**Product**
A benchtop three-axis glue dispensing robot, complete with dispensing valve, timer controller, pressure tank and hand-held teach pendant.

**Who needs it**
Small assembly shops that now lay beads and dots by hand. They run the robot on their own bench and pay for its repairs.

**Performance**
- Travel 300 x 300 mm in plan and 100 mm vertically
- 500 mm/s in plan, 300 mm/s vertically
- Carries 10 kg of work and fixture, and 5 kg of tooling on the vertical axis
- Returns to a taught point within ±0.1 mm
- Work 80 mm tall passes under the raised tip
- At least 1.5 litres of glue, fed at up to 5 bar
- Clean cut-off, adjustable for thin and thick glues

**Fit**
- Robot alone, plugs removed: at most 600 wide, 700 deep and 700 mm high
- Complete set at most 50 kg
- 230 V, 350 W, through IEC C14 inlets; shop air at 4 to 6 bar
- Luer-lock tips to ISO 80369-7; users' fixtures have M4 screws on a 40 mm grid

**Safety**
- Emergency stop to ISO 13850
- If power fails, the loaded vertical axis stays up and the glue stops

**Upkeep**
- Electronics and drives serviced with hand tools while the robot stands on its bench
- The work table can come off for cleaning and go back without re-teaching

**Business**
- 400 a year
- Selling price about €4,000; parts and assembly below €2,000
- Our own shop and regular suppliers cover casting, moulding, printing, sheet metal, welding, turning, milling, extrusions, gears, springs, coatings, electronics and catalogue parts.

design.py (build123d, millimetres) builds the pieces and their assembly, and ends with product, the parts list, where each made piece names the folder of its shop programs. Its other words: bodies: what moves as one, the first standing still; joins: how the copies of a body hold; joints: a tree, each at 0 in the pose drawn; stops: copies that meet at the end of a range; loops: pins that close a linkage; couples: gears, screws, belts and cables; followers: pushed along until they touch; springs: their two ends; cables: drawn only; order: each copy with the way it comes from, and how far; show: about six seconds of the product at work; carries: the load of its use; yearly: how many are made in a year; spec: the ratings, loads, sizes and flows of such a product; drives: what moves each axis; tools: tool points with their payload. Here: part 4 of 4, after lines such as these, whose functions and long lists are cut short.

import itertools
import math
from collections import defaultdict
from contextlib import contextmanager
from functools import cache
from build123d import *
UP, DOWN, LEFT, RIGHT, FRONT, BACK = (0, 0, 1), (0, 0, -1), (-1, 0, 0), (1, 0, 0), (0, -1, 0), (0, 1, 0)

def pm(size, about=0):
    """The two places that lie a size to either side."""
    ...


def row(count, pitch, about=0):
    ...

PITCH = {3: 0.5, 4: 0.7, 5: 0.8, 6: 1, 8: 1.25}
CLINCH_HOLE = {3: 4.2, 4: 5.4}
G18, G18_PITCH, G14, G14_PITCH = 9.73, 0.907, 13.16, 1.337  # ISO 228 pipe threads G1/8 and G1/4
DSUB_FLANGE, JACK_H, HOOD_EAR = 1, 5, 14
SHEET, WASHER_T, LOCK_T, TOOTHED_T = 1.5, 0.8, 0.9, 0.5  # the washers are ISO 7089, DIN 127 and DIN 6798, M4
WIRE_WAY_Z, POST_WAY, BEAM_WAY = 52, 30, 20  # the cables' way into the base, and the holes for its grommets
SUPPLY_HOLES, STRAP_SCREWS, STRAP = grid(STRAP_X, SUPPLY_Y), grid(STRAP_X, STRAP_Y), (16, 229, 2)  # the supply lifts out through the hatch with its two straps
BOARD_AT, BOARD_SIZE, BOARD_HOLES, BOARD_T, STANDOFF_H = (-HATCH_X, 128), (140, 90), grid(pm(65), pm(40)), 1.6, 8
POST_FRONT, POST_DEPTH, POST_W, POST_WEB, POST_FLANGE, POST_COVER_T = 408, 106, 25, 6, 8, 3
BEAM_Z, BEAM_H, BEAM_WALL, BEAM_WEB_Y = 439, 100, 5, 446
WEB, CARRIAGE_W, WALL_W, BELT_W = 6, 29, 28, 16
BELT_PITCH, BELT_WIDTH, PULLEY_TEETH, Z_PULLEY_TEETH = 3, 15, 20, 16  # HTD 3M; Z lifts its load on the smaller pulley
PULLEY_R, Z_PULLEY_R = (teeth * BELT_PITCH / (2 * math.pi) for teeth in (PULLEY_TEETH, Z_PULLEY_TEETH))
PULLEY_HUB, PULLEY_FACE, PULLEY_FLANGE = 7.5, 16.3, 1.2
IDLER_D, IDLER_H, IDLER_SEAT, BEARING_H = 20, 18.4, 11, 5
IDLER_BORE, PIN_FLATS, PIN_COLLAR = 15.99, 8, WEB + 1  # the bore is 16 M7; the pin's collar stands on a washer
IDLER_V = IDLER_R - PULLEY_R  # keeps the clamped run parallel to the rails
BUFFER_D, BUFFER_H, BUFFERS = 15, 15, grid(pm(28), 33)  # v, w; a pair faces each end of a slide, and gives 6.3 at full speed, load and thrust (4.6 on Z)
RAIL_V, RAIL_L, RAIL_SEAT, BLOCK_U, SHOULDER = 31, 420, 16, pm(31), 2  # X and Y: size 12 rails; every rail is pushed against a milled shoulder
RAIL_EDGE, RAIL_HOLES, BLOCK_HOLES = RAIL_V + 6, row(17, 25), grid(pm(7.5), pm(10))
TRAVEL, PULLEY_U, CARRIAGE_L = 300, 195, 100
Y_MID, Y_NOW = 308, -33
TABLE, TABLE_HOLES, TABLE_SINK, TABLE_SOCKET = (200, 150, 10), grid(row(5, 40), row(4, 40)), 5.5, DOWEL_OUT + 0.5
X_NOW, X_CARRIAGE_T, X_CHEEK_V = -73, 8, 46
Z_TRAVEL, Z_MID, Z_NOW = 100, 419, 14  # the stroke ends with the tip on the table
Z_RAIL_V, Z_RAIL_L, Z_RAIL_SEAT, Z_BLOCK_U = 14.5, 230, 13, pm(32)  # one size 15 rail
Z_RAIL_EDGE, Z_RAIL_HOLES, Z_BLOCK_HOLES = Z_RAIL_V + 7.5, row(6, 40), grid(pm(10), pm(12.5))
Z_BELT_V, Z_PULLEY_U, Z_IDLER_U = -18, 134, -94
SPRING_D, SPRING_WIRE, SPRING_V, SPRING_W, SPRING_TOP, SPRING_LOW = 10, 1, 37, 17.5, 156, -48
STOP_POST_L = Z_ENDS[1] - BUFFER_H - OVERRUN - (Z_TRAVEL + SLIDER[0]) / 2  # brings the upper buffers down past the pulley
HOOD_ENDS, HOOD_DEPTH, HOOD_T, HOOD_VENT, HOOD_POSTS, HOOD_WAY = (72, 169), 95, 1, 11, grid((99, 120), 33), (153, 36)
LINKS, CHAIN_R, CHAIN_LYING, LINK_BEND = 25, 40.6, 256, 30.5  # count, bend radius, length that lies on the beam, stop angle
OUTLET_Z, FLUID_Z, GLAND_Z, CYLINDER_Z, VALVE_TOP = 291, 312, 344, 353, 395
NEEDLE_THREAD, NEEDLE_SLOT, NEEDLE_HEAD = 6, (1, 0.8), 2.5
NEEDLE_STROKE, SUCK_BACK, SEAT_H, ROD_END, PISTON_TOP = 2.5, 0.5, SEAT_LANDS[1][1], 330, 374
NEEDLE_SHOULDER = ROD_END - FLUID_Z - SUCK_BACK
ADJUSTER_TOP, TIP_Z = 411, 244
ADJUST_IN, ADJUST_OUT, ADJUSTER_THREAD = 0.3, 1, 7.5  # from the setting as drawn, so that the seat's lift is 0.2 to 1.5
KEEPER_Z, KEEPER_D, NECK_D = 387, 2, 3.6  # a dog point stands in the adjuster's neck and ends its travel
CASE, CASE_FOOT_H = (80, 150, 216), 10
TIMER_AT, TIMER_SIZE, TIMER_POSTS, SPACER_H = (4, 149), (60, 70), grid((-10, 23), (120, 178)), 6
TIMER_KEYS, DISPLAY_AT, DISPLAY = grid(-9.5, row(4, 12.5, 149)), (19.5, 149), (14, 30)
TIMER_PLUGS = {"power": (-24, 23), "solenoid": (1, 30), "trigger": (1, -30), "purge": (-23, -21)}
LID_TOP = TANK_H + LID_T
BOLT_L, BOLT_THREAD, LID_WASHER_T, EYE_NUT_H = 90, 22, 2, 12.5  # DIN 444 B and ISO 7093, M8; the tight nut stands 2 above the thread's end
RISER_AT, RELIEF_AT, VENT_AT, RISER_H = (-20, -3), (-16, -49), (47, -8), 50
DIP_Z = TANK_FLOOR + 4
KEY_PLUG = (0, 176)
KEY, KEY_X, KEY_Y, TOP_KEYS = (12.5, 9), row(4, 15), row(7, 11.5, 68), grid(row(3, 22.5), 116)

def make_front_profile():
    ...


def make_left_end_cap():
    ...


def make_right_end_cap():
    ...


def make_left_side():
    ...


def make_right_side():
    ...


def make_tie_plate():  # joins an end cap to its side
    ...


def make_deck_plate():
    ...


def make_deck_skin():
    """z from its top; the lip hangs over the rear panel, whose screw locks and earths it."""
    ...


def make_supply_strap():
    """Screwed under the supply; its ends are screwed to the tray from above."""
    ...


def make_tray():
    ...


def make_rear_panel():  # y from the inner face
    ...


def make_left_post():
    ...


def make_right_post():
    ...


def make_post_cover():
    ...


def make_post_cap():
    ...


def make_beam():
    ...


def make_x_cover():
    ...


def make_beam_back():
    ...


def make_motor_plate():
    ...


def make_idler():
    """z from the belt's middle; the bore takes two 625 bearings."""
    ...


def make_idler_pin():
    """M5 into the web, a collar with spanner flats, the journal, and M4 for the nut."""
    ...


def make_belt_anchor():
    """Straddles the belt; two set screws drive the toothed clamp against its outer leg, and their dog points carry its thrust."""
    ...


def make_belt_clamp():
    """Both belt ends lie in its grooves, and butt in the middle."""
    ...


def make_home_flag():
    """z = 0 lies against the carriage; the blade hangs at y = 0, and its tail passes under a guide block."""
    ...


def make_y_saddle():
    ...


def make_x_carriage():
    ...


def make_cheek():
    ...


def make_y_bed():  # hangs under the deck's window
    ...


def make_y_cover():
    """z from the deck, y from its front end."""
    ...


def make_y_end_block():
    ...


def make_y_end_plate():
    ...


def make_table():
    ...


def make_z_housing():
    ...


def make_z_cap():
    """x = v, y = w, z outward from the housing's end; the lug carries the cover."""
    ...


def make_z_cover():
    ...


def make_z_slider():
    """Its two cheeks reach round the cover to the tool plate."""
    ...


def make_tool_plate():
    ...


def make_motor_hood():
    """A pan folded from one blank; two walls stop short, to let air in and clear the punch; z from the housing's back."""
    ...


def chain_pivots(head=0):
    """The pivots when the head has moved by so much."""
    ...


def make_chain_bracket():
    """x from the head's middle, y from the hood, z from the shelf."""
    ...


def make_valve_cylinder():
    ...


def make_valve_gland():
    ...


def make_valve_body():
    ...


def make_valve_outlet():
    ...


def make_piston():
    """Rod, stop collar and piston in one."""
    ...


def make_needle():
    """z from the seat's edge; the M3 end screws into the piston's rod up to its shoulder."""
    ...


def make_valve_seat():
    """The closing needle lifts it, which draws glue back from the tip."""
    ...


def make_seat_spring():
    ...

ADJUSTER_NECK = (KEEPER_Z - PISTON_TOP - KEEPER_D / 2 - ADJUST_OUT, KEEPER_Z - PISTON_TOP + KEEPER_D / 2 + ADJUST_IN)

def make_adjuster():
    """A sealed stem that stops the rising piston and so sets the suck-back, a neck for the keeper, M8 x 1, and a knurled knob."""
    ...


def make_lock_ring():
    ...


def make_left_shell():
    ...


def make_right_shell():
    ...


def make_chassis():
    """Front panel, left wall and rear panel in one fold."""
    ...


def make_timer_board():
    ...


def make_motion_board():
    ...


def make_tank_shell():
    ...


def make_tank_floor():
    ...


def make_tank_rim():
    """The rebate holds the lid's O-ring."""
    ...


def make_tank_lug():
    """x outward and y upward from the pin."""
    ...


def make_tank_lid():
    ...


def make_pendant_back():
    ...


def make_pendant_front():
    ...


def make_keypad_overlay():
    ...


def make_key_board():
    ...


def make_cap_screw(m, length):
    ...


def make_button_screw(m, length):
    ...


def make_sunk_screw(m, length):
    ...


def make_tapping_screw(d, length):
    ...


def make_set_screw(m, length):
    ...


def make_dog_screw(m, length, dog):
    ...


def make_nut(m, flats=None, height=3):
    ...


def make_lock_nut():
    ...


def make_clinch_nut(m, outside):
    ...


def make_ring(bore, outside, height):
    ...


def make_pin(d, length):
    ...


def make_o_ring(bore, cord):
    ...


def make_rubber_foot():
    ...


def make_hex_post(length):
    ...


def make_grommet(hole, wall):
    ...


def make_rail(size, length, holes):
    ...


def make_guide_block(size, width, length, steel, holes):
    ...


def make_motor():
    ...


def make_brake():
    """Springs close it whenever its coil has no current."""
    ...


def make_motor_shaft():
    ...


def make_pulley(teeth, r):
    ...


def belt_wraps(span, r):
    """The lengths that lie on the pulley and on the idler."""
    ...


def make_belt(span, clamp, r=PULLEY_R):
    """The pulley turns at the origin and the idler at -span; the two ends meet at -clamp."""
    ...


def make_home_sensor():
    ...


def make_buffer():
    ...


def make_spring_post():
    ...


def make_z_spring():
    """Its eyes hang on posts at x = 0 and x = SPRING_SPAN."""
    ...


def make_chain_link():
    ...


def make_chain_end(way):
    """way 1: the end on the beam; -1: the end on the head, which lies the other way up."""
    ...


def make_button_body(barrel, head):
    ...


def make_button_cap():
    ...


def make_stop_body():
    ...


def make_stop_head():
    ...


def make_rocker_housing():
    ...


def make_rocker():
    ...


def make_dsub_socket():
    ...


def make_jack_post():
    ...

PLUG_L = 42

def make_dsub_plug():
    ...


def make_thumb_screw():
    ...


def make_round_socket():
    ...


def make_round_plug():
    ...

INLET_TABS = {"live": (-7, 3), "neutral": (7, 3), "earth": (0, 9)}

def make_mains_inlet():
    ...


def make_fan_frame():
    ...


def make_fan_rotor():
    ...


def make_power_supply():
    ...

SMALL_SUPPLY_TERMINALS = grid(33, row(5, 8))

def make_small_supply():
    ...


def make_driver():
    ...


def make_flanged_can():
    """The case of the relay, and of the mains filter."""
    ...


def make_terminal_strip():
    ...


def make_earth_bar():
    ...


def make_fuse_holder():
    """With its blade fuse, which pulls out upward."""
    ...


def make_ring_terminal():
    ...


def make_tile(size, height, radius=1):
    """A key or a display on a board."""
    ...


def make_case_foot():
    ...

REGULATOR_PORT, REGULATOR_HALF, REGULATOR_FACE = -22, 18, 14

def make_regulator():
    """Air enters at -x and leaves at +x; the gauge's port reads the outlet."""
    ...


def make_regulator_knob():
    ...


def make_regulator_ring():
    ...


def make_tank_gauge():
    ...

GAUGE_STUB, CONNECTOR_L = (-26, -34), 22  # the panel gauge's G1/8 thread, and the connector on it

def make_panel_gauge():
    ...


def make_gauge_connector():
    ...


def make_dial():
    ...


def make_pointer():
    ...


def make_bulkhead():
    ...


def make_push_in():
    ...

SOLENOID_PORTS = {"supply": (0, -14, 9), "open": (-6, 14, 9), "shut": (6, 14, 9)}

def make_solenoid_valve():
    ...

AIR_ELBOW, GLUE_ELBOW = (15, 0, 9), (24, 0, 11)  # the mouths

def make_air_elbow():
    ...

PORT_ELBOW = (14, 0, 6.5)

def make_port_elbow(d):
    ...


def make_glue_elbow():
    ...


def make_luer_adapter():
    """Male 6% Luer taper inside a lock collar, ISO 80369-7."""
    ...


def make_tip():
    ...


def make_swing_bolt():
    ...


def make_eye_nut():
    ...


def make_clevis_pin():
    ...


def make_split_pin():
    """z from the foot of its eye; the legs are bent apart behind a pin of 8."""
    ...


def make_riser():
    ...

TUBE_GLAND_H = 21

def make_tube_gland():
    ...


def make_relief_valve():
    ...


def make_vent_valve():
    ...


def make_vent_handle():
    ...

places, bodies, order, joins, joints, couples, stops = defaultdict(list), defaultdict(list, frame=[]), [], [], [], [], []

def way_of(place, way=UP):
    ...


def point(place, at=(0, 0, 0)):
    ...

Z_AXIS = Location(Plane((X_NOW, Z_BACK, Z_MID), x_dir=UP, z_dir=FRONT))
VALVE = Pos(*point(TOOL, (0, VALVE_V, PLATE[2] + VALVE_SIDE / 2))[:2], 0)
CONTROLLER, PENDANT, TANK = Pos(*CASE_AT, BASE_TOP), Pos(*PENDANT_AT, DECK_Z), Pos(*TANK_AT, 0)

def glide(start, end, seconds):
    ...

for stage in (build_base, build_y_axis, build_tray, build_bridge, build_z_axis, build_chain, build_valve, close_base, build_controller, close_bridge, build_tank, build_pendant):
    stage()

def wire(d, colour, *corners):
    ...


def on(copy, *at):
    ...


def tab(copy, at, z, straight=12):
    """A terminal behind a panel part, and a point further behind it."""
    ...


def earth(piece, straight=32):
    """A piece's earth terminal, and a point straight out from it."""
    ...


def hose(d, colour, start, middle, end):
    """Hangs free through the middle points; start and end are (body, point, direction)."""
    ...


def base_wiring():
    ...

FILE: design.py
def controller_wiring():
    def inside(*corners):
        return [point(CONTROLLER, at) for at in corners]

    def supply(k):
        return [on("Small supply-1", *SMALL_SUPPLY_TERMINALS[k], z) for z in (42 + 3 * k, 16)]

    def board(plug, pin=0):
        return [on("Timer board-1", TIMER_PLUGS[plug][0] + pin, TIMER_PLUGS[plug][1], z) for z in (22, BOARD_T)]

    def elbow(copy, reach):
        return [on(copy, x, 0, PORT_ELBOW[2]) for x in (PORT_ELBOW[0], PORT_ELBOW[0] + reach)]

    def solenoid(port, reach):
        x, y, z = SOLENOID_PORTS[port]
        return [on("Solenoid valve-1", x, y + math.copysign(out, y), z) for out in (0, reach)]

    stud = earth("Chassis", 26)
    wires = [wire(2, "brown", *tab("Controller inlet-1", INLET_TABS["live"], -29), *tab("Switch body 16-1", (4, 0), -37)[::-1]), wire(2, "brown", *tab("Switch body 16-1", (-4, 0), -37), *supply(3)),
             wire(2, "blue", *tab("Controller inlet-1", INLET_TABS["neutral"], -29, 18), *supply(2)), wire(2, "green", *tab("Controller inlet-1", INLET_TABS["earth"], -29), *stud[::-1]), wire(2, "green", *stud, *supply(4))]
    for k, colour in enumerate(("red", "black")):
        wires += [wire(1.6, colour, *supply(k)[::-1], *inside((2 + 3 * k, 44, 127)), *board("power", 2.5 * k)),
                  wire(1.6, colour, on("Solenoid valve-1", 41, 4 * k - 2, 24), on("Solenoid valve-1", 41, 4 * k - 2, 60), *board("solenoid", 2.5 * k - 2.5)),
                  wire(1.6, colour, *tab("Round socket-2", (4 * k - 2, 0), -14), *board("trigger", 2.5 * k)),
                  wire(1.6, colour, *tab("Button body 16-1", (8 * k - 4, 0), -37), *board("purge", 2.5 * k))]
    return wires + [
        wire(4, "blue", *tab("Bulkhead-3", (0, 0), -16, 32), *elbow("Port elbow-1", 12)[::-1]),
        wire(4, "blue", *elbow("Port elbow-2", 16), *solenoid("supply", 16)[::-1]),
        wire(4, "blue", *elbow("Gauge elbow-1", 27), *[on("Gauge connector-1", 0, 0, CONNECTOR_L + out) for out in (15.5, 0)]),
        wire(4, "blue", *solenoid("open", 18), *inside((8, 71, 108), (8, 71, 18), (-20.5, 40, 18)), on("Bulkhead-1", 0, 0, -16)),
        wire(4, "blue", *solenoid("shut", 18), *inside((20.5, 83, 108), (20.5, 83, 18)), on("Bulkhead-2", 0, 0, -16)),
    ]


def outside_leads():
    def mouth(copy, at):
        piece, _, number = copy.rpartition("-")
        return "tool", on(copy, *at), way_of(places[piece][int(number) - 1], LEFT)

    return [
        # The valve's three hoses bow forward, with length enough for the head's far corner
        hose(8, "#d8d8d8", ("lid", on("Tube gland-1", 0, 0, TUBE_GLAND_H), UP),
             [("frame", (-311, 250, 259)), ("frame", (-268, 135, 312)), ("frame", (-221, 100, 345)), ("tool", (-175, 140, 351)), ("tool", (-155, 260, 341))], mouth("Glue elbow-1", GLUE_ELBOW)),
        hose(4, "clear", ("frame", on("Bulkhead-1", 0, 0, 9.5), FRONT),
             [("frame", (-189, 250, 185)), ("frame", (-176, 160, 263)), ("tool", (-168, 200, 315)), ("tool", (-163, 288, 345))], mouth("Air elbow-2", AIR_ELBOW)),
        hose(4, "clear", ("frame", on("Bulkhead-2", 0, 0, 9.5), FRONT),
             [("frame", (-160, 250, 186)), ("frame", (-165, 170, 240)), ("tool", (-161, 190, 288)), ("tool", (-153, 290, 309))], mouth("Air elbow-1", AIR_ELBOW)),
        hose(6, "#e8681a", ("frame", on("D-sub plug-2", 0, 0, PLUG_L), FRONT), [("frame", at) for at in ((148, -66, 113), (145, -76, 55), (146, -105, 7), (70, -175, 3), (-70, -160, 3), (-117, -112, 20))],
             ("frame", on("D-sub plug-1", 0, 0, PLUG_L), BACK)),
        hose(4, "black", ("frame", on("Round plug-1", 0, 0, 30), BACK), [("frame", (-165, 620, 155))], ("frame", on("Round plug-2", 0, 0, 30), FRONT)),  # glue signal to the controller
        *[wire(1.2, colour, *tab("D-sub socket-3", (x, 0), -10), *[on("Key board-1", KEY_PLUG[0] + x, y, z) for y, z in ((45, -13), (KEY_PLUG[1], -13), (KEY_PLUG[1], 0))])
          for x, colour in zip(row(4, 2.5), ("black", "yellow", "white", "red"))],  # inside the pendant
    ]


# Mains 230 V, 2 A: fused inlet > two-pole rocker > filter > supply.
# Earth: inlet > a stud of its own on the tray > earth bar > supply, rear panel, front profile, both sides, deck plate and Y bed; each skin is screwed to the rear panel with a toothed washer.
# The terminal strip's six ways are linked in pairs: fused 24 V, 0 V, switched 24 V.
# 24 V fused, 1.1 A: supply > 2 A fuse > strip > motion board 0.5 A (it makes 5 V and 3.3 V), fan 0.1 A, relay coil 0.05 A and Z brake 0.38 A, on 0.35 mm2.
# 24 V switched, 8.4 A at most: supply > relay contact (30 A) > strip > drivers 1 (X), 2 (Z) and 3 (Y), 4.2 A peak each, on 1.5 mm2, which bears the supply's whole 14.6 A.
# The stop button's first NC contact feeds the relay's coil and the brake, and so cuts the drives and closes the brake; its second goes to the board, where a transistor of its own drops the glue signal.
# The brake's two-core cable runs through the chain to the brake output of driver 2, which conducts only while the motor has its current.
# Each motor (2.8 A a phase) has a four-core cable from its driver, each home sensor a three-core cable to the board: Y in the base, X up the left post, Z on through the chain.
# The three buttons are board inputs; the pendant takes 5 V and RS-232 from the front socket.
# Controller: its own fused inlet > red switch > 24 V 1.1 A supply > timer board > solenoid valve 0.1 A; the green button purges.
# Shop air, 4 to 6 bar, is plugged into the controller's rear union and into the fitting on the tank's regulator. Without current the solenoid valve holds the needle shut.
cables = base_wiring() + controller_wiring() + outside_leads()


# ---- The list of pieces
def made(material, finish, *names, **more):
    return {name: {"folder": name.lower().replace(" ", "_"), "material": material, "finish": finish, **more} for name in names}


def unit(what, material, finish, grams, *threads, **more):
    return {"bought": what, "material": material, "finish": finish, "grams": grams, **({"threads": list(threads)} if threads else {}), **more}


def thread(male, d, pitch, start, end):
    """start and end are points, or heights on the piece's own axis."""
    return {"male": male, "d": d, "pitch": pitch, **{key: list(at) if isinstance(at, tuple) else [0, 0, at] for key, at in (("from", start), ("to", end))}}


def tapped(m, points, z0, z1):
    return [thread(False, m, PITCH[m], (x, y, z0), (x, y, z1)) for x, y in points]


PROFILE, PLATE_ALLOY, SHEET_ALLOY, STAINLESS = "aluminium 6063-T6", "aluminium 6061-T6", "aluminium 5052-H32", "stainless steel 304"
SILVER, GREY = "aluminium", "#7d8083 paint"
STANDARDS = {"Cap screw": "ISO4762", "Button screw": "ISO7380", "Sunk screw": "ISO10642", "Set screw": "ISO4026", "Tapping screw": "TAPPING", "Stud": "STUD", "Nut": "ISO4032", "Lock nut": "ISO10511", "Washer": "ISO7089", "O-ring": "ORING"}
MOTOR = "NEMA stepper motor 23, 56 x 56, D shaft 8, 1.2 N m, 2.8 A"
BRAKE_MOTOR = "NEMA 23 stepper motor with power-off spring brake, 56 x 85, D shaft 8, 1.2 N m, 2.8 A; brake 24 V 9 W, 1 N m"
CHAIN, STOP = "drag chain 16 x 24, pitch 21, R40, 25 links with end brackets", "short emergency stop, 22 mm barrel, 30 mm mushroom, twist release, 2 NC, 5 A"
ROCKER, FAN = "KCD4 mains rocker switch, lit, 2-pole, 16 A 250 V", "fan 60 x 25, 24 V 2 W"
BUTTON, CASE_BUTTON = "stainless push button switch M19, momentary, 1 NO, 5 A", "panel push button switch 16 mm, momentary, 1 NO, 3 A"
CASE_SWITCH = "latching push button mains switch 16 mm, 3 A 250 V"
REGULATOR, GAUGE, VENT = "air pressure regulator G1/4, 0.2 to 8 bar", "chrome air pressure gauge 40, 10 bar, rear port G1/8", "vent cock G1/8"
PANEL_GAUGE = "chrome panel air pressure gauge 40, 10 bar, front flange and M40 x 1 case, rear port G1/8"
pieces = {
    **made(PROFILE, SILVER, "Front profile", "Left side", "Right side", "Left post", "Right post", "Beam", "X cover", "Y bed", "Y cover", "Z housing", "Z cover"),
    **made(PLATE_ALLOY, SILVER, "Deck plate", "Y saddle", "X carriage", "Cheek", "Y end block", "Table", "Z slider", "Tool plate", "Belt anchor", "Idler"),
    **made(PLATE_ALLOY, GREY, "Left end cap", "Right end cap", "Z cap"),
    **made(PLATE_ALLOY, "#f08a1c anodised aluminium", "Valve gland"),
    **made(PLATE_ALLOY, "#f08a1c anodised aluminium", "Valve cylinder", threads=[thread(False, 8, 1, VALVE_TOP - CYLINDER_Z, VALVE_TOP - CYLINDER_Z - ADJUSTER_THREAD)]),
    **made(SHEET_ALLOY, SILVER, "Post cover", "Post cap", "Beam back", "Motor hood"),
    **made("mild steel S235", "zinc steel", "Tie plate", "Motor plate", "Belt clamp"),
    **made("steel DC01", "zinc steel", "Tray", "Supply strap", "Rear panel", "Home flag", "Chain bracket"),
    **made("steel DC01", "#ecebe8 paint", "Chassis", "Left shell", "Right shell"),
    **made(STAINLESS, "stainless steel", "Deck skin", "Y end plate", "Tank shell", "Tank floor", "Tank rim", "Tank lug", "Tank lid"),
    **made("stainless steel 303", "stainless steel", "Valve body", "Valve outlet"),
    **made("stainless steel 420", "stainless steel", "Valve seat"),
    **made("stainless steel 303", "stainless steel", "Idler pin", threads=[thread(True, 5, 0.8, 0, PIN_COLLAR - 1.5)]),
    **made("stainless steel 303", "stainless steel", "Piston", threads=[thread(False, 3, 0.5, 0, 6)]),
    **made("stainless steel 420", "stainless steel", "Needle", threads=[thread(True, 3, 0.5, NEEDLE_SHOULDER + 1, NEEDLE_SHOULDER + NEEDLE_THREAD - 1)]),
    **made("stainless steel 303", "stainless steel", "Adjuster", threads=[thread(True, 8, 1, ADJUSTER_NECK[1] + 1, 25)]),
    **made("stainless steel 303", "stainless steel", "Lock ring", threads=[thread(False, 8, 1, 0, 4)]),
    **made(STAINLESS, "stainless steel", "Seat spring"),
    **made("ABS", "#26262a plastic", "Pendant front"),
    **made("ABS", "#e8681a plastic", "Pendant back"),
    **made("PET", "#c3ccd6 plastic", "Keypad overlay"),
    **made("FR4", "green plastic", "Motion board", "Timer board", "Key board"),
    **{name: {"bought": f"{STANDARDS[kind]} {size}", **({} if kind == "O-ring" else {"finish": "stainless steel"})} for name in places for kind, _, size in [name.rpartition(" ")] if kind in STANDARDS},
    "Dowel": {"bought": "ISO2338 3x12"},
    "Post dowel": {"bought": "ISO2338 5x16"},
    "Standoff": {"bought": "STANDOFF M3x8"},
    "Earth stud": {"bought": "STUD M4x12"},
    **{f"Clinch nut M{m}": {"bought": f"CLINCH M{m}"} for m in CLINCH_HOLE},
    "Lock washer": unit("spring lock washer M4, DIN 127 B, 4.1 x 7.6 x 0.9", "spring steel", "zinc steel", 0.2),
    "Toothed washer": unit("serrated lock washer M4, DIN 6798 A, 4.3 x 8 x 0.5", "spring steel", "zinc steel", 0.15),
    **{f"Dog screw M{m}x10": unit(f"set screw with dog point ISO 4028 M{m} x 10", STAINLESS, "stainless steel", grams, thread(True, m, PITCH[m], 0, m / 2 - 10)) for m, grams in ((3, 0.4), (4, 0.6))},
    "Spacer": unit(f"round spacer M3 x {SPACER_H}, bore 3.2, outside 6, nylon", "pa66", "white plastic", 0.14),
    **{name: unit(f"rubber grommet for a {hole} hole in a wall of {wall}", "rubber", "black rubber", hole / 20)
       for name, hole, wall in (("Cable bush", 10, WEB), ("Beam bush", BEAM_WAY, BEAM_WALL), ("Post bush", POST_WAY, POST_WEB))},
    "Split pin": unit("opened split pin ISO1234 2 x 16, in 8 mm pin, A2", STAINLESS, "stainless steel", 0.4, flexible=True),
    "Lid washer": unit("large washer ISO7093 M8, 24 x 2, A2", STAINLESS, "stainless steel", 6),
    "Bearing inner ring": {"bought": "BEARING 625"},
    "Bearing outer ring": {"bought": "BEARING 625"},
    "Rubber foot": unit("rubber foot 50 x 22 with stud M8 x 14", "rubber", "black rubber", 60, thread(True, 8, 1.25, 0, 14)),
    **{name: unit(f"hexagon standoff M4 x {length:g}, male and female", "brass", "nickel", grams, thread(True, 4, 0.7, 0, -6), thread(False, 4, 0.7, length, length - 10))
       for name, length, grams in (("Hood post", HOOD_DEPTH, 44), ("Stop post", STOP_POST_L, 21))},
    "Grommet": unit("rubber grommet for a 14 hole", "rubber", "black rubber", 1),
    "Rail 12": unit(f"profile rail miniature 12, cut to {RAIL_L}", "bearing steel", "ground steel", 260),
    "Rail 15": unit(f"profile rail miniature 15, cut to {Z_RAIL_L}", "bearing steel", "ground steel", 233),
    "Guide block 12": unit("profile rail carriage miniature 12, standard, 2.84 kN", "bearing steel", "ground steel", 34, *tapped(3, BLOCK_HOLES, 13, 9.4)),
    "Guide block 15": unit("profile rail carriage miniature 15, standard, 4.61 kN", "bearing steel", "ground steel", 59, *tapped(3, Z_BLOCK_HOLES, 16, 12.4)),
    "Motor": unit(MOTOR, "laminated steel", "black paint", 675),
    "Motor shaft": unit(MOTOR, "stainless steel 303", "ground steel", 25),
    "Z motor": unit(BRAKE_MOTOR, "laminated steel", "black paint", 675),
    "Z motor shaft": unit(BRAKE_MOTOR, "stainless steel 303", "ground steel", 25),
    "Z brake": unit(BRAKE_MOTOR, "steel", "black paint", 330),
    **{name: unit(f"timing pulley HTD 3M, {teeth} teeth, 15 mm belt, bore 8", "aluminium 6061", "aluminium", grams,
                  thread(False, 3, 0.5, (4, 0, PULLEY_HUB / 2), (8, 0, PULLEY_HUB / 2)), thread(False, 3, 0.5, (0, 4, PULLEY_HUB / 2), (0, 8, PULLEY_HUB / 2)))
       for name, teeth, grams in (("Pulley", PULLEY_TEETH, 14), ("Z pulley", Z_PULLEY_TEETH, 9))},
    **{f"{axis} belt": unit(f"polyurethane timing belt HTD 3M, 15 wide, steel cords, open, {length} long", "TPU", "black rubber", round(length * 0.035), flexible=True)
       for axis, span, r in (("X", 2 * PULLEY_U, PULLEY_R), ("Y", 2 * PULLEY_U, PULLEY_R), ("Z", Z_PULLEY_U - Z_IDLER_U, Z_PULLEY_R))
       for length in [BELT_PITCH * round((2 * span + sum(belt_wraps(span, r))) / BELT_PITCH)]},
    "Home sensor": unit("slotted optical sensor, 5 mm gap, 24 V NPN 15 mA", "pbt", "black plastic", 4),
    "Buffer": unit(f"rubber buffer {BUFFER_D} x {BUFFER_H} with stud M4 x 6, 57 N/mm", "rubber", "black rubber", 6, thread(True, 4, 0.7, 0, -6)),
    "Spring post": unit("grooved spring anchor post M4 x 14", "steel", "zinc steel", 3, thread(True, 4, 0.7, 0, -6)),
    "Z spring": unit("extension spring 1 x 10, 120 coils, free length 137, 0.116 N/mm, initial tension 4 N", "spring steel", "zinc steel", 21),
    "Chain link": unit(CHAIN, "pa6", "black plastic", 5),
    "Chain fixed end": unit(CHAIN, "pa6", "black plastic", 6),
    "Chain moving end": unit(CHAIN, "pa6", "black plastic", 6),
    "Button body 19": unit(BUTTON, STAINLESS, "stainless steel", 22, thread(True, 19, 1, 0, -16)),
    "Steel button": unit(BUTTON, STAINLESS, "stainless steel", 4),
    "Button body 16": unit(CASE_BUTTON, "pa6", "black plastic", 8, thread(True, 16, 1, 0, -16)),
    "Green button": unit(CASE_BUTTON, "pc", "#1fa565 plastic", 1),
    "Switch body 16": unit(CASE_SWITCH, "pa6", "black plastic", 8, thread(True, 16, 1, 0, -16)),
    "Red button": unit(CASE_SWITCH, "pc", "#a81c22 plastic", 1),
    **{f"Panel nut M{m}": unit(f"panel nut M{m} x {pitch}", "brass", "nickel", round(m / 6, 1), thread(False, m, pitch, 0, 3)) for m, pitch in ((12, 1), (16, 1), (19, 1), (22, 1.5))},
    "Stop body": unit(STOP, "pa6", "#8e1418 plastic", 30, thread(True, 22, 1.5, 0, -15)),
    "Stop head": unit(STOP, "pa6", "#d01c28 plastic", 9),
    "Stop collar": unit("yellow legend ring 38 for a 22 mm button", "pvc", "#f0cc18 plastic", 1),
    "Rocker housing": unit(ROCKER, "pa66", "black plastic", 11),
    "Rocker": unit(ROCKER, "pc", "#a01418 plastic", 4),
    "D-sub socket": unit("D-sub 9 panel socket, solder cups", "steel", "nickel", 7),
    "Jack post": unit("D-sub jack post M3 x 5", "brass", "nickel", 1, thread(True, 3, 0.5, 0, -8), thread(False, 3, 0.5, JACK_H, 0.8)),
    "D-sub plug": unit("moulded D-sub 9 plug of the pendant lead", "pvc", "#e8681a plastic", 20),
    "Thumb screw": unit("D-sub thumb screw M3", "steel", "#e8681a plastic", 2, thread(True, 3, 0.5, -HOOD_EAR + 2, -HOOD_EAR - 3.5)),
    "Round socket": unit("GX12 panel socket, 2 pins", "zinc", "nickel", 7, thread(True, 12, 1, 0, -9), thread(True, 12, 1, 1.5, 6.5)),
    "Round plug": unit("GX12 cable plug, 2 pins", "zinc", "nickel", 11, thread(False, 12, 1, 1.5, 7.2)),
    **{name: unit(f"flanged C14 mains inlet with fuse drawer, fuse T {amps} A 250 V", "pa6", "black plastic", 18) for name, amps in (("Mains inlet", 4), ("Controller inlet", 1))},
    "Fan frame": unit(FAN, "pbt", "black plastic", 40),
    "Fan rotor": unit(FAN, "pbt", "black plastic", 20),
    "Power supply": unit("switching power supply 230 V to 24 V 350 W, 14.6 A, in a metal case", "aluminium", "aluminium", 760, *tapped(4, SUPPLY_HOLES, 0, 5)),
    "Small supply": unit("enclosed power supply 24 V 25 W, 1.1 A, on a flanged base", "aluminium", "aluminium", 170),
    "Driver": unit("two-phase microstep driver module 20 to 50 V, 4.2 A peak, brake output 24 V 0.5 A, 118 x 76 x 34", "aluminium", "black paint", 280),
    "Relay": unit("flange-mount power relay, coil 24 V with diode, contact 30 A", "pbt", "black plastic", 60),
    "Mains filter": unit("mains filter 250 V 6 A", "steel", "nickel", 70),
    "Terminal strip": unit("barrier terminal strip, 6 ways, 25 A, with links", "pa66", "black plastic", 55),
    "Earth bar": unit("earth terminal bar, 8 ways", "brass", "brass", 60),
    "Fuse holder": unit("flange-mount fuse holder with blade fuse 2 A 32 V", "pa66", "black plastic", 12),
    "Ring terminal": unit("ring terminal M4, 2.5 mm2", "copper", "tin", 1),
    "Timer key": unit("tact switch 6 x 6 with round cap 7, 9.5 high", "pa66", "light grey plastic", 0.5),
    "Timer display": unit("LED display, four digits, 0.36 inch", "epoxy", "black plastic", 4),
    **{f"{name} key": unit(f"tact switch 6 x 6 with {name.lower()} cap 12.5 x 9", "pa66", f"{colour} plastic", 1)
       for name, colour in (("White", "#e4e9ee"), ("Blue", "#4fb0e6"), ("Dark", "#54433f"), ("Orange", "#ee7a3c"), ("Red", "#d8343e"))},
    "Screen": unit("TFT display module 3.2 inch, 320 x 240, SPI, 3.3 V", "glass", "#a9adb8 plastic", 40),
    "Case foot": unit(f"rubber mount 20 x {CASE_FOOT_H}, stud M4 x 6 and tapped hole", "rubber", "black rubber", 10, thread(True, 4, 0.7, 0, -6), thread(False, 4, 0.7, CASE_FOOT_H, CASE_FOOT_H - 5.2)),
    "Regulator": unit(REGULATOR, "zinc", "#d9d9dc paint", 130, *[thread(False, G14, G14_PITCH, (x, 0, REGULATOR_PORT), (x * 4 / 9, 0, REGULATOR_PORT)) for x in pm(REGULATOR_HALF)],
                      thread(False, G18, G18_PITCH, (0, REGULATOR_FACE, REGULATOR_PORT), (0, 5, REGULATOR_PORT)), thread(True, 30, 1.5, 0, 9)),
    "Regulator knob": unit(REGULATOR, "pom", "black plastic", 10),
    **{f"{name} ring": unit(f"{name.lower()} ring nut M30 x 1.5", "pom", finish, 4, thread(False, 30, 1.5, 0, 7)) for name, finish in (("Red", "#d81e2c plastic"), ("Black", "black plastic"))},
    "Tank gauge": unit(GAUGE, "steel", "chrome", 68, thread(True, G18, G18_PITCH, 0, -8)),
    "Panel gauge": unit(PANEL_GAUGE, "steel", "chrome", 72, thread(True, 40, 1, 0, -22), thread(True, G18, G18_PITCH, *GAUGE_STUB)),
    **{name: unit(gauge, "aluminium", "#dfe3f0 paint", 1.5) for name, gauge in (("Dial", GAUGE), ("Panel dial", PANEL_GAUGE))},
    **{name: unit(gauge, "aluminium", "black paint", 0.2) for name, gauge in (("Pointer", GAUGE), ("Panel pointer", PANEL_GAUGE))},
    "Gauge connector": unit("push-in connector, G1/8 female, for 4 mm tube", "brass", "nickel", 13, thread(False, G18, G18_PITCH, 0, 9.5)),
    "Gauge ring": unit("ring nut M40 x 1", "brass", "nickel", 9, thread(False, 40, 1, 0, 3)),
    "Bulkhead": unit("bulkhead push-in union for 4 mm tube, M12 x 1", "brass", "blackened steel", 14, thread(True, 12, 1, 0, -12)),
    "Push-in fitting": unit("push-in fitting G1/4 for 6 mm tube", "brass", "nickel", 16, thread(True, G14, G14_PITCH, 0, -8)),
    "Solenoid valve": unit("5/2 solenoid air valve, spring return, 24 V 2.5 W, 4 mm push-in ports", "aluminium", "aluminium", 120),
    "Air elbow": unit("push-in elbow M5 for 4 mm tube", "pbt", "#d5d5cd plastic", 4, thread(True, 5, 0.8, 0, -4)),
    "Port elbow": unit("push-in elbow G1/4 for 4 mm tube", "brass", "nickel", 12, thread(True, G14, G14_PITCH, 0, -7)),
    "Gauge elbow": unit("push-in elbow G1/8 for 4 mm tube", "brass", "nickel", 9, thread(True, G18, G18_PITCH, 0, -7)),
    "Glue elbow": unit("compression elbow G1/8 for 8 mm hose", "pp", "#1f4fb8 plastic", 7, thread(True, G18, G18_PITCH, 0, -5.5)),
    "Luer adapter": unit("Luer lock adapter M8 x 1", "stainless steel 303", "nickel", 17, thread(True, 8, 1, 0, 9)),
    "Tip": unit("tapered dispensing tip 22 G, Luer lock", "pp", "#1878b8 plastic", 0.4),
    "Rod seal": unit("PTFE-faced FKM U-cup rod seal 8 x 12 x 4", "rubber FKM", "brown rubber", 0.5),
    "Swing bolt": unit("swing bolt DIN 444 B M8 x 90, A2", STAINLESS, "stainless steel", 46, thread(True, 8, 1.25, BOLT_L - BOLT_THREAD, BOLT_L)),
    "Eye nut": unit("eye nut M8, A2", STAINLESS, "stainless steel", 42, thread(False, 8, 1.25, 0, EYE_NUT_H)),
    "Clevis pin": unit("clevis pin ISO2341 B 8 x 30, 2 mm cross hole, A2", STAINLESS, "stainless steel", 15),
    "Riser": unit("hexagon long nipple G1/4 x 66", "brass", "brass", 65, thread(True, G14, G14_PITCH, 0, -8), thread(True, G14, G14_PITCH, RISER_H, RISER_H + 8)),
    "Tube gland": unit("bored-through compression fitting G1/4 for 8 mm tube", STAINLESS, "stainless steel", 22, thread(True, G14, G14_PITCH, 0, -8)),
    "Dip tube": unit("PE tube 8 x 5, the lower end of the glue hose", "HDPE", "white plastic", 6),
    "Relief valve": unit("safety relief valve G1/8, set to 5.5 bar", "brass", "brass", 55, thread(True, G18, G18_PITCH, 0, -7)),
    "Vent valve": unit(VENT, "brass", "nickel", 45, thread(True, G18, G18_PITCH, 0, -7)),
    "Vent handle": unit(VENT, "pa6", "#d99432 plastic", 2),
}
for web, at in (("Y bed", (-PULLEY_U, IDLER_V)), ("Beam", (-PULLEY_U, IDLER_V)), ("Z housing", (Z_IDLER_U, Z_BELT_V + IDLER_V))):
    pieces[web]["threads"] = tapped(5, [at], WEB, 0)

if __name__ == "__main__":
    def copies(piece, shape):
        return [place * shape for place in places[piece]]

    assembly = Compound(children=[
        *copies("Deck plate", make_deck_plate()),  # Deck plate
        *copies("Left side", make_left_side()),  # Left side
        *copies("Right side", make_right_side()),  # Right side
        *copies("Sunk screw M5x16", make_sunk_screw(5, 16)),  # Sunk screw M5x16
        *copies("Front profile", make_front_profile()),  # Front profile
        *copies("Button body 19", make_button_body(19, 22)),  # Button body 19
        *copies("Steel button", make_button_cap()),  # Steel button
        *copies("Panel nut M19", make_nut(19, 22)),  # Panel nut M19
        *copies("Stop collar", make_ring(22.3, 38, 1)),  # Stop collar
        *copies("Stop body", make_stop_body()),  # Stop body
        *copies("Stop head", make_stop_head()),  # Stop head
        *copies("Panel nut M22", make_nut(22, 26)),  # Panel nut M22
        *copies("Rocker housing", make_rocker_housing()),  # Rocker housing
        *copies("Rocker", make_rocker()),  # Rocker
        *copies("D-sub socket", make_dsub_socket()),  # D-sub socket
        *copies("Jack post", make_jack_post()),  # Jack post
        *copies("Nut M3", make_nut(3)),  # Nut M3
        *copies("Ring terminal", make_ring_terminal()),  # Ring terminal
        *copies("Lock washer", make_ring(4.1, 7.6, LOCK_T)),  # Lock washer
        *copies("Toothed washer", make_ring(4.3, 8, TOOTHED_T)),  # Toothed washer
        *copies("Cap screw M4x8", make_cap_screw(4, 8)),  # Cap screw M4x8
        *copies("Left end cap", make_left_end_cap()),  # Left end cap
        *copies("Sunk screw M4x20", make_sunk_screw(4, 20)),  # Sunk screw M4x20
        *copies("Right end cap", make_right_end_cap()),  # Right end cap
        *copies("Tie plate", make_tie_plate()),  # Tie plate
        *copies("Y bed", make_y_bed()),  # Y bed
        *copies("Rail 12", make_rail(12, RAIL_L, RAIL_HOLES)),  # Rail 12
        *copies("Cap screw M3x8", make_cap_screw(3, 8)),  # Cap screw M3x8
        *copies("Guide block 12", make_guide_block(12, 27, 34.7, 21.7, BLOCK_HOLES)),  # Guide block 12
        *copies("Buffer", make_buffer()),  # Buffer
        *copies("Motor", make_motor()),  # Motor
        *copies("Motor shaft", make_motor_shaft()),  # Motor shaft
        *copies("Motor plate", make_motor_plate()),  # Motor plate
        *copies("Cap screw M4x10", make_cap_screw(4, 10)),  # Cap screw M4x10
        *copies("Pulley", make_pulley(PULLEY_TEETH, PULLEY_R)),  # Pulley
        *copies("Set screw M3x4", make_set_screw(3, 4)),  # Set screw M3x4
        *copies("Washer M4", make_ring(4.3, 9, WASHER_T)),  # Washer M4
        *copies("Cap screw M4x12", make_cap_screw(4, 12)),  # Cap screw M4x12
        *copies("Washer M5", make_ring(5.3, 10, 1)),  # Washer M5
        *copies("Idler pin", make_idler_pin()),  # Idler pin
        *copies("Idler", make_idler()),  # Idler
        *copies("Bearing outer ring", make_ring(9.1, 16, BEARING_H)),  # Bearing outer ring
        *copies("Bearing inner ring", make_ring(5, 8.5, BEARING_H)),  # Bearing inner ring
        *copies("Nut M4", make_nut(4)),  # Nut M4
        *copies("Cable bush", make_grommet(10, WEB)),  # Cable bush
        *copies("Home sensor", make_home_sensor()),  # Home sensor
        *copies("Button screw M3x6", make_button_screw(3, 6)),  # Button screw M3x6
        *copies("Y belt", make_belt(2 * PULLEY_U, PULLEY_U - Y_NOW)),  # Y belt
        *copies("Belt anchor", make_belt_anchor()),  # Belt anchor
        *copies("Belt clamp", make_belt_clamp()),  # Belt clamp
        *copies("Dog screw M4x10", make_dog_screw(4, 10, 2.5)),  # Dog screw M4x10
        *copies("Deck skin", make_deck_skin()),  # Deck skin
        *copies("Y saddle", make_y_saddle()),  # Y saddle
        *copies("Home flag", make_home_flag()),  # Home flag
        *copies("Sunk screw M4x16", make_sunk_screw(4, 16)),  # Sunk screw M4x16
        *copies("Cheek", make_cheek()),  # Cheek
        *copies("Cap screw M4x25", make_cap_screw(4, 25)),  # Cap screw M4x25
        *copies("Y end block", make_y_end_block()),  # Y end block
        *copies("Cap screw M4x20", make_cap_screw(4, 20)),  # Cap screw M4x20
        *copies("Y cover", make_y_cover()),  # Y cover
        *copies("Y end plate", make_y_end_plate()),  # Y end plate
        *copies("Button screw M3x8", make_button_screw(3, 8)),  # Button screw M3x8
        *copies("Button screw M4x8", make_button_screw(4, 8)),  # Button screw M4x8
        *copies("Table", make_table()),  # Table
        *copies("Cap screw M5x16", make_cap_screw(5, 16)),  # Cap screw M5x16
        *copies("Beam", make_beam()),  # Beam
        *copies("X belt", make_belt(2 * PULLEY_U, PULLEY_U - X_NOW)),  # X belt
        *copies("X carriage", make_x_carriage()),  # X carriage
        *copies("Dowel", make_pin(3, 12)),  # Dowel
        *copies("Post dowel", make_pin(5, 16)),  # Post dowel
        *copies("Left post", make_left_post()),  # Left post
        *copies("Cap screw M6x16", make_cap_screw(6, 16)),  # Cap screw M6x16
        *copies("Right post", make_right_post()),  # Right post
        *copies("Post bush", make_grommet(POST_WAY, POST_WEB)),  # Post bush
        *copies("Beam bush", make_grommet(BEAM_WAY, BEAM_WALL)),  # Beam bush
        *copies("X cover", make_x_cover()),  # X cover
        *copies("Button screw M4x12", make_button_screw(4, 12)),  # Button screw M4x12
        *copies("Z housing", make_z_housing()),  # Z housing
        *copies("Z motor", make_motor()),  # Z motor
        *copies("Z brake", make_brake()),  # Z brake
        *copies("Z motor shaft", make_motor_shaft()),  # Z motor shaft
        *copies("Z pulley", make_pulley(Z_PULLEY_TEETH, Z_PULLEY_R)),  # Z pulley
        *copies("Z belt", make_belt(Z_PULLEY_U - Z_IDLER_U, Z_PULLEY_U - Z_NOW, Z_PULLEY_R)),  # Z belt
        *copies("Rail 15", make_rail(15, Z_RAIL_L, Z_RAIL_HOLES)),  # Rail 15
        *copies("Cap screw M3x10", make_cap_screw(3, 10)),  # Cap screw M3x10
        *copies("Guide block 15", make_guide_block(15, 32, 42.1, 26.7, Z_BLOCK_HOLES)),  # Guide block 15
        *copies("Spring post", make_spring_post()),  # Spring post
        *copies("Z spring", make_z_spring()),  # Z spring
        *copies("Z slider", make_z_slider()),  # Z slider
        *copies("Z cap", make_z_cap()),  # Z cap
        *copies("Sunk screw M3x16", make_sunk_screw(3, 16)),  # Sunk screw M3x16
        *copies("Z cover", make_z_cover()),  # Z cover
        *copies("Sunk screw M3x12", make_sunk_screw(3, 12)),  # Sunk screw M3x12
        *copies("Stop post", make_hex_post(STOP_POST_L)),  # Stop post
        *copies("Hood post", make_hex_post(HOOD_DEPTH)),  # Hood post
        *copies("Motor hood", make_motor_hood()),  # Motor hood
        *copies("Grommet", make_grommet(14, HOOD_T)),  # Grommet
        *copies("Chain bracket", make_chain_bracket()),  # Chain bracket
        *copies("Chain fixed end", make_chain_end(1)),  # Chain fixed end
        *copies("Chain link", make_chain_link()),  # Chain link
        *copies("Chain moving end", make_chain_end(-1)),  # Chain moving end
        *copies("Button screw M3x5", make_button_screw(3, 5)),  # Button screw M3x5
        *copies("Valve body", make_valve_body()),  # Valve body
        *copies("Rod seal", make_ring(7.5, 12.3, 4)),  # Rod seal
        *copies("Valve gland", make_valve_gland()),  # Valve gland
        *copies("Piston", make_piston()),  # Piston
        *copies("O-ring 13x1.5", make_o_ring(13, 1.5)),  # O-ring 13x1.5
        *copies("Seat spring", make_seat_spring()),  # Seat spring
        *copies("Valve seat", make_valve_seat()),  # Valve seat
        *copies("O-ring 6.2x1", make_o_ring(6.2, 1)),  # O-ring 6.2x1
        *copies("Needle", make_needle()),  # Needle
        *copies("O-ring 9x1.5", make_o_ring(9, 1.5)),  # O-ring 9x1.5
        *copies("Valve outlet", make_valve_outlet()),  # Valve outlet
        *copies("O-ring 16.5x1", make_o_ring(16.5, 1)),  # O-ring 16.5x1
        *copies("Valve cylinder", make_valve_cylinder()),  # Valve cylinder
        *copies("Cap screw M3x50", make_cap_screw(3, 50)),  # Cap screw M3x50
        *copies("Adjuster", make_adjuster()),  # Adjuster
        *copies("Lock ring", make_lock_ring()),  # Lock ring
        *copies("O-ring 4.2x1", make_o_ring(4.2, 1)),  # O-ring 4.2x1
        *copies("Dog screw M3x10", make_dog_screw(3, 10, KEEPER_D)),  # Dog screw M3x10
        *copies("O-ring 8.5x1.5", make_o_ring(8.5, 1.5)),  # O-ring 8.5x1.5
        *copies("Luer adapter", make_luer_adapter()),  # Luer adapter
        *copies("Tip", make_tip()),  # Tip
        *copies("Air elbow", make_air_elbow()),  # Air elbow
        *copies("Glue elbow", make_glue_elbow()),  # Glue elbow
        *copies("Tool plate", make_tool_plate()),  # Tool plate
        *copies("Sunk screw M4x12", make_sunk_screw(4, 12)),  # Sunk screw M4x12
        *copies("Cap screw M5x12", make_cap_screw(5, 12)),  # Cap screw M5x12
        *copies("Post cover", make_post_cover()),  # Post cover
        *copies("Sunk screw M3x8", make_sunk_screw(3, 8)),  # Sunk screw M3x8
        *copies("Post cap", make_post_cap()),  # Post cap
        *copies("Beam back", make_beam_back()),  # Beam back
        *copies("Rear panel", make_rear_panel()),  # Rear panel
        *copies("Earth stud", make_pin(4, 12)),  # Earth stud
        *copies("Mains inlet", make_mains_inlet()),  # Mains inlet
        *copies("Round socket", make_round_socket()),  # Round socket
        *copies("Panel nut M12", make_nut(12, 15)),  # Panel nut M12
        *copies("Fan frame", make_fan_frame()),  # Fan frame
        *copies("Fan rotor", make_fan_rotor()),  # Fan rotor
        *copies("Button screw M4x35", make_button_screw(4, 35)),  # Button screw M4x35
        *copies("Lock nut M4", make_lock_nut()),  # Lock nut M4
        *copies("Tray", make_tray()),  # Tray
        *copies("Standoff", make_ring(3, 4.2, STANDOFF_H)),  # Standoff
        *copies("Clinch nut M4", make_clinch_nut(4, 7.9)),  # Clinch nut M4
        *copies("Rubber foot", make_rubber_foot()),  # Rubber foot
        *copies("Nut M8", make_nut(8)),  # Nut M8
        *copies("Power supply", make_power_supply()),  # Power supply
        *copies("Supply strap", make_supply_strap()),  # Supply strap
        *copies("Button screw M4x6", make_button_screw(4, 6)),  # Button screw M4x6
        *copies("Driver", make_driver()),  # Driver
        *copies("Relay", make_flanged_can()),  # Relay
        *copies("Mains filter", make_flanged_can()),  # Mains filter
        *copies("Terminal strip", make_terminal_strip()),  # Terminal strip
        *copies("Fuse holder", make_fuse_holder()),  # Fuse holder
        *copies("Earth bar", make_earth_bar()),  # Earth bar
        *copies("Motion board", make_motion_board()),  # Motion board
        *copies("Chassis", make_chassis()),  # Chassis
        *copies("Clinch nut M3", make_clinch_nut(3, 6.3)),  # Clinch nut M3
        *copies("Panel gauge", make_panel_gauge()),  # Panel gauge
        *copies("Panel dial", make_dial()),  # Panel dial
        *copies("Panel pointer", make_pointer()),  # Panel pointer
        *copies("Gauge connector", make_gauge_connector()),  # Gauge connector
        *copies("Dial", make_dial()),  # Dial
        *copies("Pointer", make_pointer()),  # Pointer
        *copies("Gauge ring", make_ring(40, 46, 3)),  # Gauge ring
        *copies("Button screw M3x12", make_button_screw(3, 12)),  # Button screw M3x12
        *copies("Spacer", make_ring(3.2, 6, SPACER_H)),  # Spacer
        *copies("Timer board", make_timer_board()),  # Timer board
        *copies("Timer key", make_pin(7, 9.5)),  # Timer key
        *copies("Timer display", make_tile(DISPLAY, 7.5, 0.3)),  # Timer display
        *copies("Button body 16", make_button_body(16, 19)),  # Button body 16
        *copies("Green button", make_button_cap()),  # Green button
        *copies("Panel nut M16", make_nut(16, 19)),  # Panel nut M16
        *copies("Switch body 16", make_button_body(16, 19)),  # Switch body 16
        *copies("Red button", make_button_cap()),  # Red button
        *copies("Bulkhead", make_bulkhead()),  # Bulkhead
        *copies("Regulator", make_regulator()),  # Regulator
        *copies("Regulator knob", make_regulator_knob()),  # Regulator knob
        *copies("Port elbow", make_port_elbow(G14)),  # Port elbow
        *copies("Gauge elbow", make_port_elbow(G18)),  # Gauge elbow
        *copies("Black ring", make_regulator_ring()),  # Black ring
        *copies("Controller inlet", make_mains_inlet()),  # Controller inlet
        *copies("Stud M3x25", make_pin(3, 25)),  # Stud M3x25
        *copies("Solenoid valve", make_solenoid_valve()),  # Solenoid valve
        *copies("Stud M3x10", make_pin(3, 10)),  # Stud M3x10
        *copies("Small supply", make_small_supply()),  # Small supply
        *copies("Left shell", make_left_shell()),  # Left shell
        *copies("Case foot", make_case_foot()),  # Case foot
        *copies("Right shell", make_right_shell()),  # Right shell
        *copies("Button screw M4x10", make_button_screw(4, 10)),  # Button screw M4x10
        *copies("Round plug", make_round_plug()),  # Round plug
        *copies("Tank floor", make_tank_floor()),  # Tank floor
        *copies("Tank shell", make_tank_shell()),  # Tank shell
        *copies("Tank rim", make_tank_rim()),  # Tank rim
        *copies("Tank lug", make_tank_lug()),  # Tank lug
        *copies("O-ring 120x3", make_o_ring(120, 3)),  # O-ring 120x3

        *copies("Tank lid", make_tank_lid()),  # Tank lid
        *copies("Swing bolt", make_swing_bolt()),  # Swing bolt
        *copies("Clevis pin", make_clevis_pin()),  # Clevis pin
        *copies("Split pin", make_split_pin()),  # Split pin
        *copies("Lid washer", make_ring(8.4, 24, LID_WASHER_T)),  # Lid washer
        *copies("Washer M8", make_ring(8.4, 16, 1.6)),  # Washer M8
        *copies("Eye nut", make_eye_nut()),  # Eye nut
        *copies("Tube gland", make_tube_gland()),  # Tube gland
        *copies("Dip tube", make_ring(5, 8, LID_TOP + TUBE_GLAND_H - DIP_Z)),  # Dip tube
        *copies("Vent valve", make_vent_valve()),  # Vent valve
        *copies("Vent handle", make_vent_handle()),  # Vent handle
        *copies("Relief valve", make_relief_valve()),  # Relief valve
        *copies("Riser", make_riser()),  # Riser
        *copies("Red ring", make_regulator_ring()),  # Red ring
        *copies("Push-in fitting", make_push_in()),  # Push-in fitting
        *copies("Tank gauge", make_tank_gauge()),  # Tank gauge
        *copies("Pendant front", make_pendant_front()),  # Pendant front
        *copies("Keypad overlay", make_keypad_overlay()),  # Keypad overlay
        *copies("Key board", make_key_board()),  # Key board
        *copies("White key", make_tile(KEY, 10.4)),  # White key
        *copies("Dark key", make_tile(KEY, 10.4)),  # Dark key
        *copies("Orange key", make_tile(KEY, 10.4)),  # Orange key
        *copies("Blue key", make_tile(KEY, 10.4)),  # Blue key
        *copies("Red key", make_tile(KEY, 10.4)),  # Red key
        *copies("Screen", make_tile((70, 54), 7.2)),  # Screen
        *copies("Tapping screw 2.2x6.5", make_tapping_screw(2.2, 6.5)),  # Tapping screw 2.2x6.5
        *copies("Pendant back", make_pendant_back()),  # Pendant back
        *copies("Tapping screw 2.9x9.5", make_tapping_screw(2.9, 9.5)),  # Tapping screw 2.9x9.5
        *copies("D-sub plug", make_dsub_plug()),  # D-sub plug
        *copies("Thumb screw", make_thumb_screw()),  # Thumb screw
    ])

BEAD = [(24, -12), (174, -12), (174, 96), (24, 96)]  # x and y at the corners of a gasket bead round the table
BEAD_Z = point(places["Table"][0])[2] + TABLE[2] + 0.3 - TIP_Z  # the tip runs 0.3 over the table
PARK = (-TRAVEL / 2 - X_NOW, -100)  # head at the left end, table forward for unloading
MOTOR_TORQUE = 1200  # N mm holding; half of it is counted on while running
# With full payload at 3 m/s2 and 15 N of friction, Y needs 50 N and X 47 N of their 63.
# Z's slide and full payload weigh 63 N, of which the spring bears 6 N at the top and 18 N at the bottom; the rest of the motor's 79 N gives 1.1 to 3 m/s2.
# Without power the brake holds 131 N.
product = {
    "name": "Benchtop glue dispensing robot",
    "yearly": 400,
    "pieces": pieces,
    "bodies": dict(bodies),
    "joins": joins,
    "joints": joints,
    "couples": couples,
    "loops": [{"between": [f"link {LINKS}", "head"], "at": chain_pivots()[-1], "axis": FRONT}],
    "followers": [{"joint": "seat", "between": ["Valve seat-1", "Needle-1"], "toward": 1}],
    "stops": stops,
    "springs": [{"copy": "Z spring-1", "from": ["tool", point(Z_AXIS, (Z_NOW + SPRING_LOW, SPRING_V, SPRING_W))], "to": ["head", point(Z_AXIS, (SPRING_TOP, SPRING_V, SPRING_W))]},
                {"copy": "Seat spring-1", "from": ["seat", point(VALVE, (0, 0, FLUID_Z + SUCK_BACK + SEAT_H))], "to": ["needle", point(VALVE, (0, 0, ROD_END))]}],
    "drives": [*[{"joint": axis, "by": [f"{motor}-{k}", f"{motor} shaft-{k}"], "rated": round(MOTOR_TORQUE / r / 2), "peak": int(MOTOR_TORQUE / r), "speed": speed, "brake": axis == "z"}
                 for axis, motor, k, r, speed in (("y", "Motor", 1, PULLEY_R, 500), ("x", "Motor", 2, PULLEY_R, 500), ("z", "Z motor", 1, Z_PULLEY_R, 300))],
               {"joint": "needle", "by": ["Valve cylinder-1", "Piston-1"], "rated": 60, "peak": 90, "speed": 100}],  # the piston's ring side at 4 and 6 bar; its full face opens with 80 N at 4 bar
    "tools": [{"on": "Tool plate-1", "at": point(VALVE, (0, 0, TIP_Z)), "payload_kg": 5}, {"on": "Table-1", "at": point(places["Table"][0], (0, 0, TABLE[2])), "payload_kg": 10}],
    "carries": [{"on": ["Table-1"], "newtons": 100}],
    "cables": cables,  # they are laid before hood, covers and skins go on, and tied down at each end
    "order": order,
    "show": [*glide((0, 0), BEAD[0], 0.6), {"move": {"z": BEAD_Z}, "seconds": 0.6}, {"move": {"needle": NEEDLE_STROKE}, "seconds": 0.2},
             *[move for a, b in zip(BEAD, BEAD[1:] + BEAD[:1]) for move in glide(a, b, math.dist(a, b) / 150)],
             {"move": {"needle": 0}, "seconds": 0.2}, {"move": {"z": 30}, "seconds": 0.6}, *glide(BEAD[0], PARK, 0.7), *glide(PARK, (0, 0), 0.6), {"move": {"z": 0}, "seconds": 0.3}],
    "spec": {"grams": 41000, "volts": 230, "watts": 350,  # 35 kg robot; tank 3.5, controller 2 and pendant 0.5 kg are estimates
             "loads": [{"in": "Tank shell-1", "bar": 5.5}, {"in": "Valve cylinder-1", "bar": 6}],
             "flows": [{"of": "glue", "bar": 5, "in": on("Glue elbow-1", GLUE_ELBOW[0] - 2, *GLUE_ELBOW[1:]), "out": on("Luer adapter-1", 0, 0, -18), "open": {"needle": NEEDLE_STROKE}, "shut": {"needle": 0}}]},
}
